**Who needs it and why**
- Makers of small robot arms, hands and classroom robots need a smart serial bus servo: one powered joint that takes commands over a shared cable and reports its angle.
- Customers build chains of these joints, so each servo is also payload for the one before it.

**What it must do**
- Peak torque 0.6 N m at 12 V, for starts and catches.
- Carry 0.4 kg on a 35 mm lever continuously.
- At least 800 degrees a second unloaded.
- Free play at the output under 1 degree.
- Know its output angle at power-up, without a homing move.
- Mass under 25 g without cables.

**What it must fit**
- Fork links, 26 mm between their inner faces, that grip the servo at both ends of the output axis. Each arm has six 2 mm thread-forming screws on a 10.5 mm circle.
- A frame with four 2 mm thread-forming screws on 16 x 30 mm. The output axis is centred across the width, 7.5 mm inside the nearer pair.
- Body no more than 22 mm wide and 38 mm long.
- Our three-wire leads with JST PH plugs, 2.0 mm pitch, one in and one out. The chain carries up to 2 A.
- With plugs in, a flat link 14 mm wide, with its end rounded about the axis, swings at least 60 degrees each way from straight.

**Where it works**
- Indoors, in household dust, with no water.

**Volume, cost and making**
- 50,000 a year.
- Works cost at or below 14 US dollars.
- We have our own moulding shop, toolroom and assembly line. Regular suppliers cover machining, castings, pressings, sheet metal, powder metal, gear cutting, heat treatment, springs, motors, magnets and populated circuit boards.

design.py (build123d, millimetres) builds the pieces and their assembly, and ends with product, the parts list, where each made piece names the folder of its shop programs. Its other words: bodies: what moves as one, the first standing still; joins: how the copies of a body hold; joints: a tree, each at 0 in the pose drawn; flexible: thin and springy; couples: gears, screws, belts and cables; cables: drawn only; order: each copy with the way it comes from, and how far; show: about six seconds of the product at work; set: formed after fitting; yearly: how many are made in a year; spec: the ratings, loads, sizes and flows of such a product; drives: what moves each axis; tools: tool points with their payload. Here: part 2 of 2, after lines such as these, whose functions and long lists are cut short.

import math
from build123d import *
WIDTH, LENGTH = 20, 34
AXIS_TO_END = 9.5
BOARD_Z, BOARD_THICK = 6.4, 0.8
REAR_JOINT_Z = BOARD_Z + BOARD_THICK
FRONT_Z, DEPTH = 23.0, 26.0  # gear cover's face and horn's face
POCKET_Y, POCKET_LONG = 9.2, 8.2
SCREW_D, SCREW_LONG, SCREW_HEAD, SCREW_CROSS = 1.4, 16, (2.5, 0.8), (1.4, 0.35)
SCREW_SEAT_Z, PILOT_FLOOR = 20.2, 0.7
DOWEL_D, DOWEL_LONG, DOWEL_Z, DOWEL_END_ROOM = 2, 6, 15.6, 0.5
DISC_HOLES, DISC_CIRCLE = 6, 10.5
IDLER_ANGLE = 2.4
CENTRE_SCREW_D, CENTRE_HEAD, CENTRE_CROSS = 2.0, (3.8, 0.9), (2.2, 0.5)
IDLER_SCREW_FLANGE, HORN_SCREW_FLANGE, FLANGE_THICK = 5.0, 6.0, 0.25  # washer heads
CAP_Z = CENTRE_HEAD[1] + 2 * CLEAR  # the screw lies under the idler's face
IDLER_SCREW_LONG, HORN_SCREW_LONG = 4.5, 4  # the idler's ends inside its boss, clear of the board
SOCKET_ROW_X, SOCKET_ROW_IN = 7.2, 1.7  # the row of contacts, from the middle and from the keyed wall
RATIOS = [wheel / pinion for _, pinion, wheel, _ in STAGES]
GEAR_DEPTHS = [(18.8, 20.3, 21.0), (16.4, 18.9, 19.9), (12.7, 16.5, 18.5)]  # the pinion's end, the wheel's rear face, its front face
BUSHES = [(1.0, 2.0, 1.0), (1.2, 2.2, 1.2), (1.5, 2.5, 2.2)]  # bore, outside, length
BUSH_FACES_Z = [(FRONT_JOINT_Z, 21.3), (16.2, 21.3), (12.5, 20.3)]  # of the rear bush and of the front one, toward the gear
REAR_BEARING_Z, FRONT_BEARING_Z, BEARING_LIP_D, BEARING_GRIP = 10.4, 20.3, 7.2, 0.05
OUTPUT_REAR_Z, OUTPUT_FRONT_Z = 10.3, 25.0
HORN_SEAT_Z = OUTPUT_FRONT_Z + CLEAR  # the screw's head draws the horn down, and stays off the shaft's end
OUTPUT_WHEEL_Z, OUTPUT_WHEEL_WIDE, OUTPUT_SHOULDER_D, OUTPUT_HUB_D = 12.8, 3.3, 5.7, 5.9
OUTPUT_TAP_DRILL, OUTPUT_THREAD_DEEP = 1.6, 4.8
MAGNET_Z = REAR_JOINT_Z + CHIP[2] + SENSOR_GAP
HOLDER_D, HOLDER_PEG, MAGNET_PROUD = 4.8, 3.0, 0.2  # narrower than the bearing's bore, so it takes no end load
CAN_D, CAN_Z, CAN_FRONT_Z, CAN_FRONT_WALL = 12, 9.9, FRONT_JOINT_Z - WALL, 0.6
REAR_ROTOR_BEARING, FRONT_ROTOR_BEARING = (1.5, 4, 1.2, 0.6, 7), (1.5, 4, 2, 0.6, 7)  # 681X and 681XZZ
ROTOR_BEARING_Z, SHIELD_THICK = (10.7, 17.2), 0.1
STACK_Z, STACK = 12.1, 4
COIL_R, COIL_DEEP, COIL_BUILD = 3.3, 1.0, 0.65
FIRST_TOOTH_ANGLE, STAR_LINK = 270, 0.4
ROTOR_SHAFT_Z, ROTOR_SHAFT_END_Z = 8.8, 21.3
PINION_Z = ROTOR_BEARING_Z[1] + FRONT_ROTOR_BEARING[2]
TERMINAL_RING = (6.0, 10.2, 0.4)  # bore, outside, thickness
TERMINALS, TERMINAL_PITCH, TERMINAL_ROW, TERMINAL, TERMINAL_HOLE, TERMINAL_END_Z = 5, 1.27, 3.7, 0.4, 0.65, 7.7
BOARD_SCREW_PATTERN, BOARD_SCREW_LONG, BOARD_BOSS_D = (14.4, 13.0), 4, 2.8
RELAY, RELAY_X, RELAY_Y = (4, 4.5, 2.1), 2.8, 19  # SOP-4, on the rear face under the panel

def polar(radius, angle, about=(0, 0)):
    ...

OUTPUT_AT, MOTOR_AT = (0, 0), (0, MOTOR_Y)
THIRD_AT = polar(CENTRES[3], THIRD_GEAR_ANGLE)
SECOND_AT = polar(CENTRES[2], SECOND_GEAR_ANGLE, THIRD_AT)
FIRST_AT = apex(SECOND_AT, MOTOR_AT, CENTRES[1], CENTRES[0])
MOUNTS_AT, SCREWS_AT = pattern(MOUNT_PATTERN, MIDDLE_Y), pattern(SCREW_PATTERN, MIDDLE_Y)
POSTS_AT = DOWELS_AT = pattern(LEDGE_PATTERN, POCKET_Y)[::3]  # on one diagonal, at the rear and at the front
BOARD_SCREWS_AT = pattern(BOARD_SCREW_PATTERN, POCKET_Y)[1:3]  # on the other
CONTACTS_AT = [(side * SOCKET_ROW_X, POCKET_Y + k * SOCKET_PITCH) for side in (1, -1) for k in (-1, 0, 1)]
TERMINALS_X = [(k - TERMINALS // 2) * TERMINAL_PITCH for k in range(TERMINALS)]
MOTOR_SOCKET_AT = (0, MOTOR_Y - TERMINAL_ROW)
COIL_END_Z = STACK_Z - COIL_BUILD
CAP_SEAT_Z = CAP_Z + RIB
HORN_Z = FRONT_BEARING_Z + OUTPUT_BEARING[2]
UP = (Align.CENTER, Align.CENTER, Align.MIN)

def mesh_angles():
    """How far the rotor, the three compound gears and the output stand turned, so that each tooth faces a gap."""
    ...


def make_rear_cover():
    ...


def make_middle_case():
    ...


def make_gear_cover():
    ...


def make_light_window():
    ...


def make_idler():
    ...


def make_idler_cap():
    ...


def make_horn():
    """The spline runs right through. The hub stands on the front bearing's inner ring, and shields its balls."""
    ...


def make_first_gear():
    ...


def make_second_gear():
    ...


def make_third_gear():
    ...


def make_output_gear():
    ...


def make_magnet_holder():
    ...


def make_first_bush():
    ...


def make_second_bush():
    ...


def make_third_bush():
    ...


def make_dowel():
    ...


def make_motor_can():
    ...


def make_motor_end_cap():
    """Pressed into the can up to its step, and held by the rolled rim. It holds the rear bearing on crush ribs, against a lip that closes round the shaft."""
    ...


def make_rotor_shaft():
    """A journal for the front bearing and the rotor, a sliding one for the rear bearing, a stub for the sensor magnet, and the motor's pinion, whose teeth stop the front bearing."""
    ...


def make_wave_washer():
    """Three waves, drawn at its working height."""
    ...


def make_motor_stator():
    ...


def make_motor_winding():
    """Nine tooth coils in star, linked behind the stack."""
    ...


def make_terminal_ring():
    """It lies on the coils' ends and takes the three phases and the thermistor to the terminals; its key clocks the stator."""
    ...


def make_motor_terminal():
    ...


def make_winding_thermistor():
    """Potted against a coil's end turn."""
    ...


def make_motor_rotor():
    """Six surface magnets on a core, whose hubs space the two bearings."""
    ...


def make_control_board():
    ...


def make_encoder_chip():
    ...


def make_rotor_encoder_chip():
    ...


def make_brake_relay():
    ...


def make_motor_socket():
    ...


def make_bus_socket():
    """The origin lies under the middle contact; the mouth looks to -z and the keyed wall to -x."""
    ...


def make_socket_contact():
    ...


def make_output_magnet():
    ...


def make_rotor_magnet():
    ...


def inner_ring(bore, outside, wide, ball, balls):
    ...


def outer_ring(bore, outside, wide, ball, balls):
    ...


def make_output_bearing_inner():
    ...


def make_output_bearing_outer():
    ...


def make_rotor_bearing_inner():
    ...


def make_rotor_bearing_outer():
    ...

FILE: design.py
def make_shielded_bearing_inner():
    return inner_ring(*FRONT_ROTOR_BEARING)


def make_shielded_bearing_outer():
    bore, outside, wide, ball, _ = FRONT_ROTOR_BEARING
    with BuildPart() as ring:
        add(outer_ring(*FRONT_ROTOR_BEARING))
        for z in (SHIELD_THICK, wide - 2 * SHIELD_THICK):
            with BuildSketch(Plane.XY.offset(z)):
                Circle(outside / 2 - SHIELD_THICK)
                Circle((bore + outside) / 4 - ball / 4, mode=Mode.SUBTRACT)
            extrude(amount=SHIELD_THICK)
    return ring.part


def cross_screw(diameter, long, head, cross, flange=None):
    """A pan head with a cross recess, on a flange of that diameter if it has one; the shank points to -z."""
    (across, high), (span, slot) = head, cross
    with BuildPart() as screw:
        with BuildSketch(Plane.XZ):
            with BuildLine():
                Polyline((0, high), (0, -long), (0.35 * diameter, -long), (diameter / 2, 0.2 * diameter - long), (diameter / 2, 0), (across / 2, 0), (across / 2, 0.35 * high))
                crown = TangentArc((0, high), (0.42 * across, 0.75 * high), tangent=(1, 0))
                TangentArc(crown @ 1, (across / 2, 0.35 * high), tangent=crown % 1)
            make_face()
        revolve(axis=Axis.Z)
        if flange:
            Cylinder(flange / 2, FLANGE_THICK, align=UP)
        with BuildSketch(Plane.XZ) as wing:
            Polygon((-span / 2, high), (-slot / 2, 0.1 * high), (slot / 2, 0.1 * high), (span / 2, high), align=None)
        for angle in (0, 90):
            extrude(Rot(0, 0, angle) * wing.sketch, slot / 2, both=True, mode=Mode.SUBTRACT)
        with Locations((0, 0, 0.1 * high)):
            Cone(slot / 4, slot, high, align=UP, mode=Mode.SUBTRACT)
    return screw.part


def make_idler_screw():
    return cross_screw(CENTRE_SCREW_D, IDLER_SCREW_LONG, CENTRE_HEAD, CENTRE_CROSS, IDLER_SCREW_FLANGE)


def make_horn_screw():
    return cross_screw(CENTRE_SCREW_D, HORN_SCREW_LONG, CENTRE_HEAD, CENTRE_CROSS, HORN_SCREW_FLANGE)


def make_case_screw():
    return cross_screw(SCREW_D, SCREW_LONG, SCREW_HEAD, SCREW_CROSS)


def make_board_screw():
    return cross_screw(SCREW_D, BOARD_SCREW_LONG, SCREW_HEAD, SCREW_CROSS)


STANDING = Pos(0, 0, LENGTH - AXIS_TO_END) * Rot(-90, 0, 0)
FRONT, REAR = [0, 1, 0], [0, -1, 0]


def place(at=(0, 0), z=0.0, turn=0.0):
    return STANDING * Pos(*at, z) * Rot(0, 0, turn)


def point(at, z):
    return list(place(at, z).position)


def copies(name, count):
    return [f"{name}-{k + 1}" for k in range(count)]


if __name__ == "__main__":
    rotor_turn, *gear_turns, _ = mesh_angles()
    case_screw, board_screw, dowel, relay = make_case_screw(), make_board_screw(), make_dowel(), make_brake_relay()
    socket, contact, terminal = make_bus_socket(), make_socket_contact(), make_motor_terminal()
    first_bush, second_bush, third_bush = make_first_bush(), make_second_bush(), make_third_bush()
    bushes_z = [(rear - long, front) for (rear, front), (_, _, long) in zip(BUSH_FACES_Z, BUSHES)]
    output_inner, output_outer = make_output_bearing_inner(), make_output_bearing_outer()
    assembly = Compound(children=[
        place() * make_middle_case(),  # Middle case-1
        place() * make_rear_cover(),  # Rear cover-1
        place() * make_gear_cover(),  # Gear cover-1
        place() * make_light_window(),  # Light window-1
        *[place(at, SCREW_SEAT_Z) * case_screw for at in SCREWS_AT],  # Case screw
        *[place(at, DOWEL_Z) * dowel for at in DOWELS_AT],  # Dowel
        place(turn=IDLER_ANGLE) * make_idler(),  # Idler-1
        place(z=CAP_Z) * make_idler_cap(),  # Idler cap-1
        place(z=CAP_Z, turn=IDLER_ANGLE) * Rot(180, 0, 0) * make_idler_screw(),  # Idler screw-1
        place(z=HORN_Z) * make_horn(),  # Horn-1
        place(z=HORN_SEAT_Z) * make_horn_screw(),  # Horn screw-1
        place(z=OUTPUT_REAR_Z) * make_output_gear(),  # Output gear-1
        *[place(z=z) * output_inner for z in (REAR_BEARING_Z, FRONT_BEARING_Z)],  # Output bearing inner
        *[place(z=z) * output_outer for z in (REAR_BEARING_Z, FRONT_BEARING_Z)],  # Output bearing outer
        place(z=MAGNET_Z + MAGNET_PROUD) * make_magnet_holder(),  # Magnet holder-1
        place(z=MAGNET_Z) * make_output_magnet(),  # Output magnet-1
        place(FIRST_AT, GEAR_DEPTHS[0][0], gear_turns[0]) * make_first_gear(),  # First gear-1
        place(SECOND_AT, GEAR_DEPTHS[1][0], gear_turns[1]) * make_second_gear(),  # Second gear-1
        place(THIRD_AT, GEAR_DEPTHS[2][0], gear_turns[2]) * make_third_gear(),  # Third gear-1
        *[place(FIRST_AT, z) * first_bush for z in bushes_z[0]],  # First bush
        *[place(SECOND_AT, z) * second_bush for z in bushes_z[1]],  # Second bush
        *[place(THIRD_AT, z) * third_bush for z in bushes_z[2]],  # Third bush
        place(MOTOR_AT, CAN_Z) * make_motor_can(),  # Motor can-1
        place(MOTOR_AT, CAN_Z) * make_motor_end_cap(),  # Motor end cap-1
        place(MOTOR_AT, STACK_Z) * make_motor_stator(),  # Motor stator-1
        place(MOTOR_AT, STACK_Z) * make_motor_winding(),  # Motor winding-1
        place(MOTOR_AT, COIL_END_Z - TERMINAL_RING[2]) * make_terminal_ring(),  # Terminal ring-1
        *[place((x, MOTOR_SOCKET_AT[1]), TERMINAL_END_Z) * terminal for x in TERMINALS_X],  # Motor terminal
        place(polar(COIL_R + COIL_DEEP, FIRST_TOOTH_ANGLE, MOTOR_AT), COIL_END_Z, FIRST_TOOTH_ANGLE) * make_winding_thermistor(),  # Winding thermistor-1
        place(MOTOR_AT, STACK_Z) * make_motor_rotor(),  # Motor rotor-1
        place(MOTOR_AT, ROTOR_SHAFT_Z, rotor_turn) * make_rotor_shaft(),  # Rotor shaft-1
        place(MOTOR_AT, ROTOR_BEARING_Z[0]) * make_rotor_bearing_inner(),  # Rotor bearing inner-1
        place(MOTOR_AT, ROTOR_BEARING_Z[0]) * make_rotor_bearing_outer(),  # Rotor bearing outer-1
        place(MOTOR_AT, ROTOR_BEARING_Z[1]) * make_shielded_bearing_inner(),  # Shielded bearing inner-1
        place(MOTOR_AT, ROTOR_BEARING_Z[1]) * make_shielded_bearing_outer(),  # Shielded bearing outer-1
        place(MOTOR_AT, PINION_Z) * make_wave_washer(),  # Wave washer-1
        place(MOTOR_AT, MAGNET_Z) * make_rotor_magnet(),  # Rotor magnet-1
        place(z=BOARD_Z) * make_control_board(),  # Control board-1
        *[place(at, BOARD_Z) * Rot(180, 0, 0) * board_screw for at in BOARD_SCREWS_AT],  # Board screw
        place(OUTPUT_AT, REAR_JOINT_Z) * make_encoder_chip(),  # Encoder chip-1
        place(MOTOR_AT, REAR_JOINT_Z) * make_rotor_encoder_chip(),  # Rotor encoder chip-1
        *[place((side * RELAY_X, RELAY_Y), BOARD_Z) * Rot(180, 0, 0) * relay for side in (1, -1)],  # Brake relay
        place(MOTOR_SOCKET_AT, REAR_JOINT_Z) * make_motor_socket(),  # Motor socket-1
        *[place((side * SOCKET_ROW_X, POCKET_Y), BOARD_Z, turn) * socket for side, turn in ((1, 0), (-1, 180))],  # Bus socket
        *[place(at, BOARD_Z) * contact for at in CONTACTS_AT],  # Socket contact
    ])

BLACK = "#25262a plastic"
MOTOR = "frameless brushless motor 10.5 x 4, 9 slots, 6 poles, 12 V, 4600 rpm/V, 2.8 mN m peak at 1.4 A, class H wire, N42SH magnets, with thermistor and five terminals"
HEADER = "JST B3B-PH-K top-entry socket, 3 contacts, 2 A, black"
MR85, R681X, R681XZZ = "ball bearing MR85, 5 x 8 x 2", "ball bearing 681X, 1.5 x 4 x 1.2", "shielded ball bearing 681XZZ, 1.5 x 4 x 2"
GEAR_STEEL = "case-hardening steel 16MnCr5"


def thread(diameter, pitch, long):
    return [{"male": True, "d": diameter, "pitch": pitch, "from": [0, 0, 0], "to": [0, 0, -long]}]


def bought_bush(k, grams):
    return {"bought": "oil-soaked sintered bronze bush {:g} x {:g} x {:g}".format(*BUSHES[k]), "material": "sintered bronze", "finish": "bronze", "grams": grams}


def hinge(name, body, at, z):
    return {"name": name, "type": "hinge", "on": "case", "moves": body, "at": point(at, z), "axis": FRONT}


def put(way, *names):
    return {"put": list(names), "from": way, "travel": DEPTH}


product = {
    "name": "Unitree brushless bus servo",
    "yearly": 50000,
    "pieces": {
        "Middle case": {"folder": "middle_case", "material": "PA6-GF30", "finish": BLACK},
        "Rear cover": {"folder": "rear_cover", "material": "PA6-GF30", "finish": BLACK},
        "Gear cover": {"folder": "gear_cover", "material": "PA6-GF30", "finish": BLACK},
        "Light window": {"folder": "light_window", "material": "PC", "finish": "#74767e plastic"},
        "Idler": {"folder": "idler", "material": "PA6-GF30", "finish": BLACK},
        "Idler cap": {"folder": "idler_cap", "material": "acetal (POM)", "finish": "#77797e plastic"},
        "Horn": {"folder": "horn", "material": "PA6-GF30", "finish": BLACK},
        "Output gear": {"folder": "output_gear", "material": GEAR_STEEL, "finish": "steel",
                        "threads": [{"male": False, "d": CENTRE_SCREW_D, "pitch": 0.4, "from": [0, 0, OUTPUT_FRONT_Z - OUTPUT_REAR_Z], "to": [0, 0, OUTPUT_FRONT_Z - OUTPUT_REAR_Z - OUTPUT_THREAD_DEEP]}]},
        "First gear": {"folder": "first_gear", "material": GEAR_STEEL, "finish": "steel"},
        "Second gear": {"folder": "second_gear", "material": GEAR_STEEL, "finish": "steel"},
        "Third gear": {"folder": "third_gear", "material": GEAR_STEEL, "finish": "steel"},
        "Magnet holder": {"folder": "magnet_holder", "material": "PBT-GF30", "finish": "white plastic"},
        "Motor can": {"folder": "motor_can", "material": "aluminium 6061-T6", "finish": "aluminium", "set": True},
        "Motor end cap": {"folder": "motor_end_cap", "material": "PBT-GF30", "finish": "white plastic"},
        "Rotor shaft": {"folder": "rotor_shaft", "material": GEAR_STEEL, "finish": "steel"},
        "Control board": {"folder": "control_board", "material": "FR4", "finish": "black"},
        "Motor stator": {"bought": MOTOR, "material": "laminated silicon steel", "finish": "steel", "grams": 1.2},
        "Motor winding": {"bought": MOTOR, "material": "enamelled copper", "finish": "copper", "grams": 0.5},
        "Terminal ring": {"bought": MOTOR, "material": "FR4", "finish": "green plastic", "grams": 0.04},
        "Motor terminal": {"bought": MOTOR, "material": "gold-plated brass", "finish": "gold", "grams": 0.005},
        "Winding thermistor": {"bought": MOTOR, "material": "ceramic", "finish": "black plastic", "grams": 0.002},
        "Motor rotor": {"bought": MOTOR, "material": "steel core with neodymium magnets", "finish": "nickel", "grams": 0.6},
        "Output bearing inner": {"bought": MR85, "material": "bearing steel", "finish": "steel", "grams": 0.1},
        "Output bearing outer": {"bought": MR85, "material": "bearing steel", "finish": "steel", "grams": 0.17},
        "Rotor bearing inner": {"bought": R681X, "material": "bearing steel", "finish": "steel", "grams": 0.02},
        "Rotor bearing outer": {"bought": R681X, "material": "bearing steel", "finish": "steel", "grams": 0.05},
        "Shielded bearing inner": {"bought": R681XZZ, "material": "bearing steel", "finish": "steel", "grams": 0.03},
        "Shielded bearing outer": {"bought": R681XZZ, "material": "bearing steel", "finish": "steel", "grams": 0.09},
        "Wave washer": {"bought": "wave spring washer 3.9 x 3 x 0.05, 0.5 high unloaded, 1.5 N", "material": "spring steel", "finish": "steel", "grams": 0.002, "flexible": True},
        "First bush": bought_bush(0, 0.015),
        "Second bush": bought_bush(1, 0.02),
        "Third bush": bought_bush(2, 0.045),
        "Dowel": {"bought": "hardened dowel pin 2 m6 x 6, steel, ISO 8734", "material": "hardened steel, 60 HRC", "finish": "steel", "grams": 0.15},
        "Output magnet": {"bought": "disc magnet 3 x 1, magnetised across, neodymium", "material": "neodymium", "finish": "nickel", "grams": 0.05},
        "Rotor magnet": {"bought": "ring magnet 4 x 1 x 1, magnetised across, neodymium", "material": "neodymium", "finish": "nickel", "grams": 0.09},
        "Encoder chip": {"bought": "MA730 magnetic angle encoder chip, 14 bit, 3.3 V, QFN-16", "material": "epoxy", "finish": "black plastic", "grams": 0.02},
        "Rotor encoder chip": {"bought": "MA732 magnetic angle encoder chip, 60,000 rpm, adjustable filter, 3.3 V, QFN-16", "material": "epoxy", "finish": "black plastic", "grams": 0.02},
        "Brake relay": {"bought": "normally closed solid-state relay, 60 V, 0.3 A, 1 A for 100 ms, SOP-4", "material": "epoxy", "finish": "black plastic", "grams": 0.1},
        "Motor socket": {"bought": "socket strip 1 x 5, 1.27 pitch, 2.2 high, surface mount, 2 A a contact", "material": "LCP", "finish": "black plastic", "grams": 0.05},
        "Bus socket": {"bought": HEADER, "material": "PA66", "finish": "#111112 plastic", "grams": 0.13},
        "Socket contact": {"bought": HEADER, "material": "tinned brass", "finish": "tin", "grams": 0.02},
        "Case screw": {"bought": "thread-forming screw for plastics 1.4 x 16, pan head, cross recess", "material": "steel", "finish": "blackened steel", "grams": 0.18,
                       "threads": thread(SCREW_D, -0.56, SCREW_LONG)},
        "Board screw": {"bought": "thread-forming screw for plastics 1.4 x 4, pan head, cross recess", "material": "stainless steel", "finish": "steel", "grams": 0.06,
                        "threads": thread(SCREW_D, -0.56, BOARD_SCREW_LONG)},
        "Idler screw": {"bought": "thread-forming screw for plastics 2 x 4.5, washer head 5 across, cross recess", "material": "stainless steel", "finish": "blackened steel", "grams": 0.2,
                        "threads": thread(CENTRE_SCREW_D, -0.8, IDLER_SCREW_LONG)},
        "Horn screw": {"bought": "machine screw M2 x 4 with locking patch, washer head 6 across, cross recess", "material": "stainless steel", "finish": "blackened steel", "grams": 0.2,
                       "threads": thread(CENTRE_SCREW_D, 0.4, HORN_SCREW_LONG)},
    },
    "bodies": {
        "case": ["Middle case-1"],
        "output": ["Output gear-1", "Horn-1", "Horn screw-1", "Magnet holder-1", "Output magnet-1", *copies("Output bearing inner", 2)],
        "third gear": ["Third gear-1"],
        "second gear": ["Second gear-1"],
        "first gear": ["First gear-1"],
        "rotor": ["Rotor shaft-1", "Motor rotor-1", "Rotor magnet-1", "Rotor bearing inner-1", "Shielded bearing inner-1"],
        "idler": ["Idler-1"],
    },
    # The sockets' housings hang on their soldered contacts, and two screws hold the board to the middle case.
    "joins": [
        ["Light window-1", "Rear cover-1", "glue"],
        ["Output bearing outer-1", "Middle case-1", "press"],
        ["Output bearing outer-2", "Gear cover-1", "press"],
        *[[f"{name} bush-{k}", seat, "press"] for name in ("First", "Second", "Third") for k, seat in ((1, "Middle case-1"), (2, "Gear cover-1"))],
        *[[pin, "Middle case-1", "press"] for pin in copies("Dowel", 2)],
        ["Idler cap-1", "Rear cover-1", "press"],
        ["Horn-1", "Output gear-1", "press"],
        ["Magnet holder-1", "Output gear-1", "glue"],
        ["Output magnet-1", "Magnet holder-1", "glue"],
        ["Motor can-1", "Middle case-1", "glue"],
        ["Motor stator-1", "Motor can-1", "glue"],
        ["Motor end cap-1", "Motor can-1", "press"],
        ["Motor can-1", "Motor end cap-1", "stake"],
        ["Rotor bearing outer-1", "Motor end cap-1", "press"],
        ["Winding thermistor-1", "Motor winding-1", "glue"],
        ["Motor rotor-1", "Rotor shaft-1", "glue"],
        ["Rotor magnet-1", "Rotor shaft-1", "glue"],
        *[[part, "Control board-1", "solder"] for part in ["Encoder chip-1", "Rotor encoder chip-1", "Motor socket-1", *copies("Brake relay", 2), *copies("Socket contact", 6)]],
    ],
    "joints": [
        hinge("output", "output", OUTPUT_AT, OUTPUT_WHEEL_Z),
        hinge("third gear", "third gear", THIRD_AT, GEAR_DEPTHS[2][1]),
        hinge("second gear", "second gear", SECOND_AT, GEAR_DEPTHS[1][1]),
        hinge("first gear", "first gear", FIRST_AT, GEAR_DEPTHS[0][1]),
        hinge("rotor", "rotor", MOTOR_AT, STACK_Z),
        hinge("idler", "idler", OUTPUT_AT, CAP_SEAT_Z),
    ],
    "couples": [
        {"follows": "third gear", "drive": "output", "ratio": -RATIOS[3], "between": ["Third gear-1", "Output gear-1"]},
        {"follows": "second gear", "drive": "third gear", "ratio": -RATIOS[2], "between": ["Second gear-1", "Third gear-1"]},
        {"follows": "first gear", "drive": "second gear", "ratio": -RATIOS[1], "between": ["First gear-1", "Second gear-1"]},
        {"follows": "rotor", "drive": "first gear", "ratio": -RATIOS[0], "between": ["Rotor shaft-1", "First gear-1"]},
    ],
    # 2.8 mN m x 371.60 x 65% gives 0.68 N m at stall, and 0.61 N m with hot magnets; 55,000 rpm gives 888 degrees a second.
    # The steady torque is an estimate: the case sheds about 1.2 W with the winding at 120 C, which is 0.38 A or 0.17 N m.
    # Stall heats hot copper by 82 K a second, so the peak lasts 0.5 s at most: the processor integrates the current's
    # square from the winding thermistor's reading on, and at 140 C folds the current back to the steady one, until the winding is at 120 C again.
    "drives": [{"joint": "output", "by": ["Motor stator-1", "Motor rotor-1"], "rated": 0.17, "peak": 0.6, "speed": 888, "brake": False}],
    # The payload is the 0.4 kg asked for on a 35 mm lever; the estimated steady torque would carry 0.5 kg there.
    "tools": [{"on": "Horn-1", "at": point((DISC_CIRCLE / 2, 0), DEPTH), "payload_kg": 0.4}],
    # Rails: 12 V (6.4 to 12.6), 2 A along the chain, from either bus socket; 3.3 V, 0.1 A, from the converter U5.
    # The suppressor D2 holds the 12 V rail under 21.5 V; the bridge bears 24 V and the converter 30 V.
    # Motor: bridge U4 (5 A peak) on 12 V, through the three middle contacts of the motor socket J3, 1.4 A peak. U1 holds it to that, as a cold winding would draw 2.1 A.
    # Winding thermistor: through the two outer contacts of J3, to the processor U1, whose own sensor reads the board's heat.
    # Output encoder U2 and rotor encoder U3: on 3.3 V, to the SPI of U1, by tracks. U3's filter is set to 0.13 ms: it lags 3 electrical degrees at the hardest start.
    # Supply divider, current sensing and status LED: to U1, by tracks. The bus line goes from both sockets to its UART.
    # Brake relays K1 and K2: each joins two of the motor's phases through 10 ohms; the 12 V rail lights their diodes, in series, and so holds them open.
    # There is no brake, fan or stop button: the host stops the chain by cutting its supply.
    # There is no loose lead either: the board plugs onto the motor's terminals, and its posts let it on only one way round.
    "cables": [],
    "order": [
        {"group": "rotor", "steps": [
            {"put": ["Rotor shaft-1"]},
            put(REAR, "Shielded bearing inner-1", "Shielded bearing outer-1"),
            put(REAR, "Motor rotor-1")]},
        {"group": "end cap", "steps": [{"put": ["Motor end cap-1"]}, put(FRONT, "Rotor bearing inner-1", "Rotor bearing outer-1")]},
        {"group": "motor", "steps": [
            {"put": ["Motor can-1"]},
            put(REAR, "Wave washer-1"),
            put(REAR, "Motor stator-1", "Motor winding-1", "Terminal ring-1", "Winding thermistor-1", *copies("Motor terminal", TERMINALS)),
            put(REAR, "@rotor"),
            put(REAR, "@end cap"),
            put(REAR, "Rotor magnet-1")]},
        {"group": "board", "steps": [
            {"put": ["Control board-1"]},
            put(FRONT, "Encoder chip-1", "Rotor encoder chip-1", "Motor socket-1"),
            put(REAR, *copies("Brake relay", 2)),
            put(REAR, *copies("Bus socket", 2), *copies("Socket contact", 6))]},
        {"group": "rear cover", "steps": [{"put": ["Rear cover-1"]}, put(FRONT, "Light window-1")]},
        {"group": "gear cover", "steps": [
            {"put": ["Gear cover-1"]},
            put(REAR, "Output bearing inner-2", "Output bearing outer-2"),
            put(REAR, "First bush-2", "Second bush-2", "Third bush-2")]},
        {"put": ["Middle case-1"]},
        put(REAR, "@motor"),
        put(FRONT, "Output bearing inner-1", "Output bearing outer-1"),
        put(FRONT, "First bush-1", "Second bush-1", "Third bush-1"),
        put(FRONT, *copies("Dowel", 2)),
        put(FRONT, "Output gear-1"),
        put(FRONT, "Third gear-1"),
        put(FRONT, "Second gear-1"),
        put(FRONT, "First gear-1"),
        put(FRONT, "@gear cover"),
        # The output shaft's rear end is still bare and stands on an anvil, so the horn's press passes no ball.
        put(FRONT, "Horn-1"),
        put(FRONT, "Horn screw-1"),
        put(REAR, "Magnet holder-1"),
        put(REAR, "Output magnet-1"),
        put(REAR, "@board"),
        put(REAR, *copies("Board screw", 2)),
        put(REAR, "@rear cover"),
        put(FRONT, *copies("Case screw", 4)),
        put(REAR, "Idler-1"),
        put(REAR, "Idler cap-1"),
        put(REAR, "Idler screw-1"),
    ],
    "show": [{"move": {"output": angle, "idler": angle}, "seconds": seconds} for angle, seconds in ((90, 1.2), (-90, 1.6), (270, 2), (0, 1.6))],
    "spec": {"size": [WIDTH, DEPTH, LENGTH], "grams": 22, "volts": 12,
             "loads": [{"joint": "output", "newton_metres": 0.6}]},
}
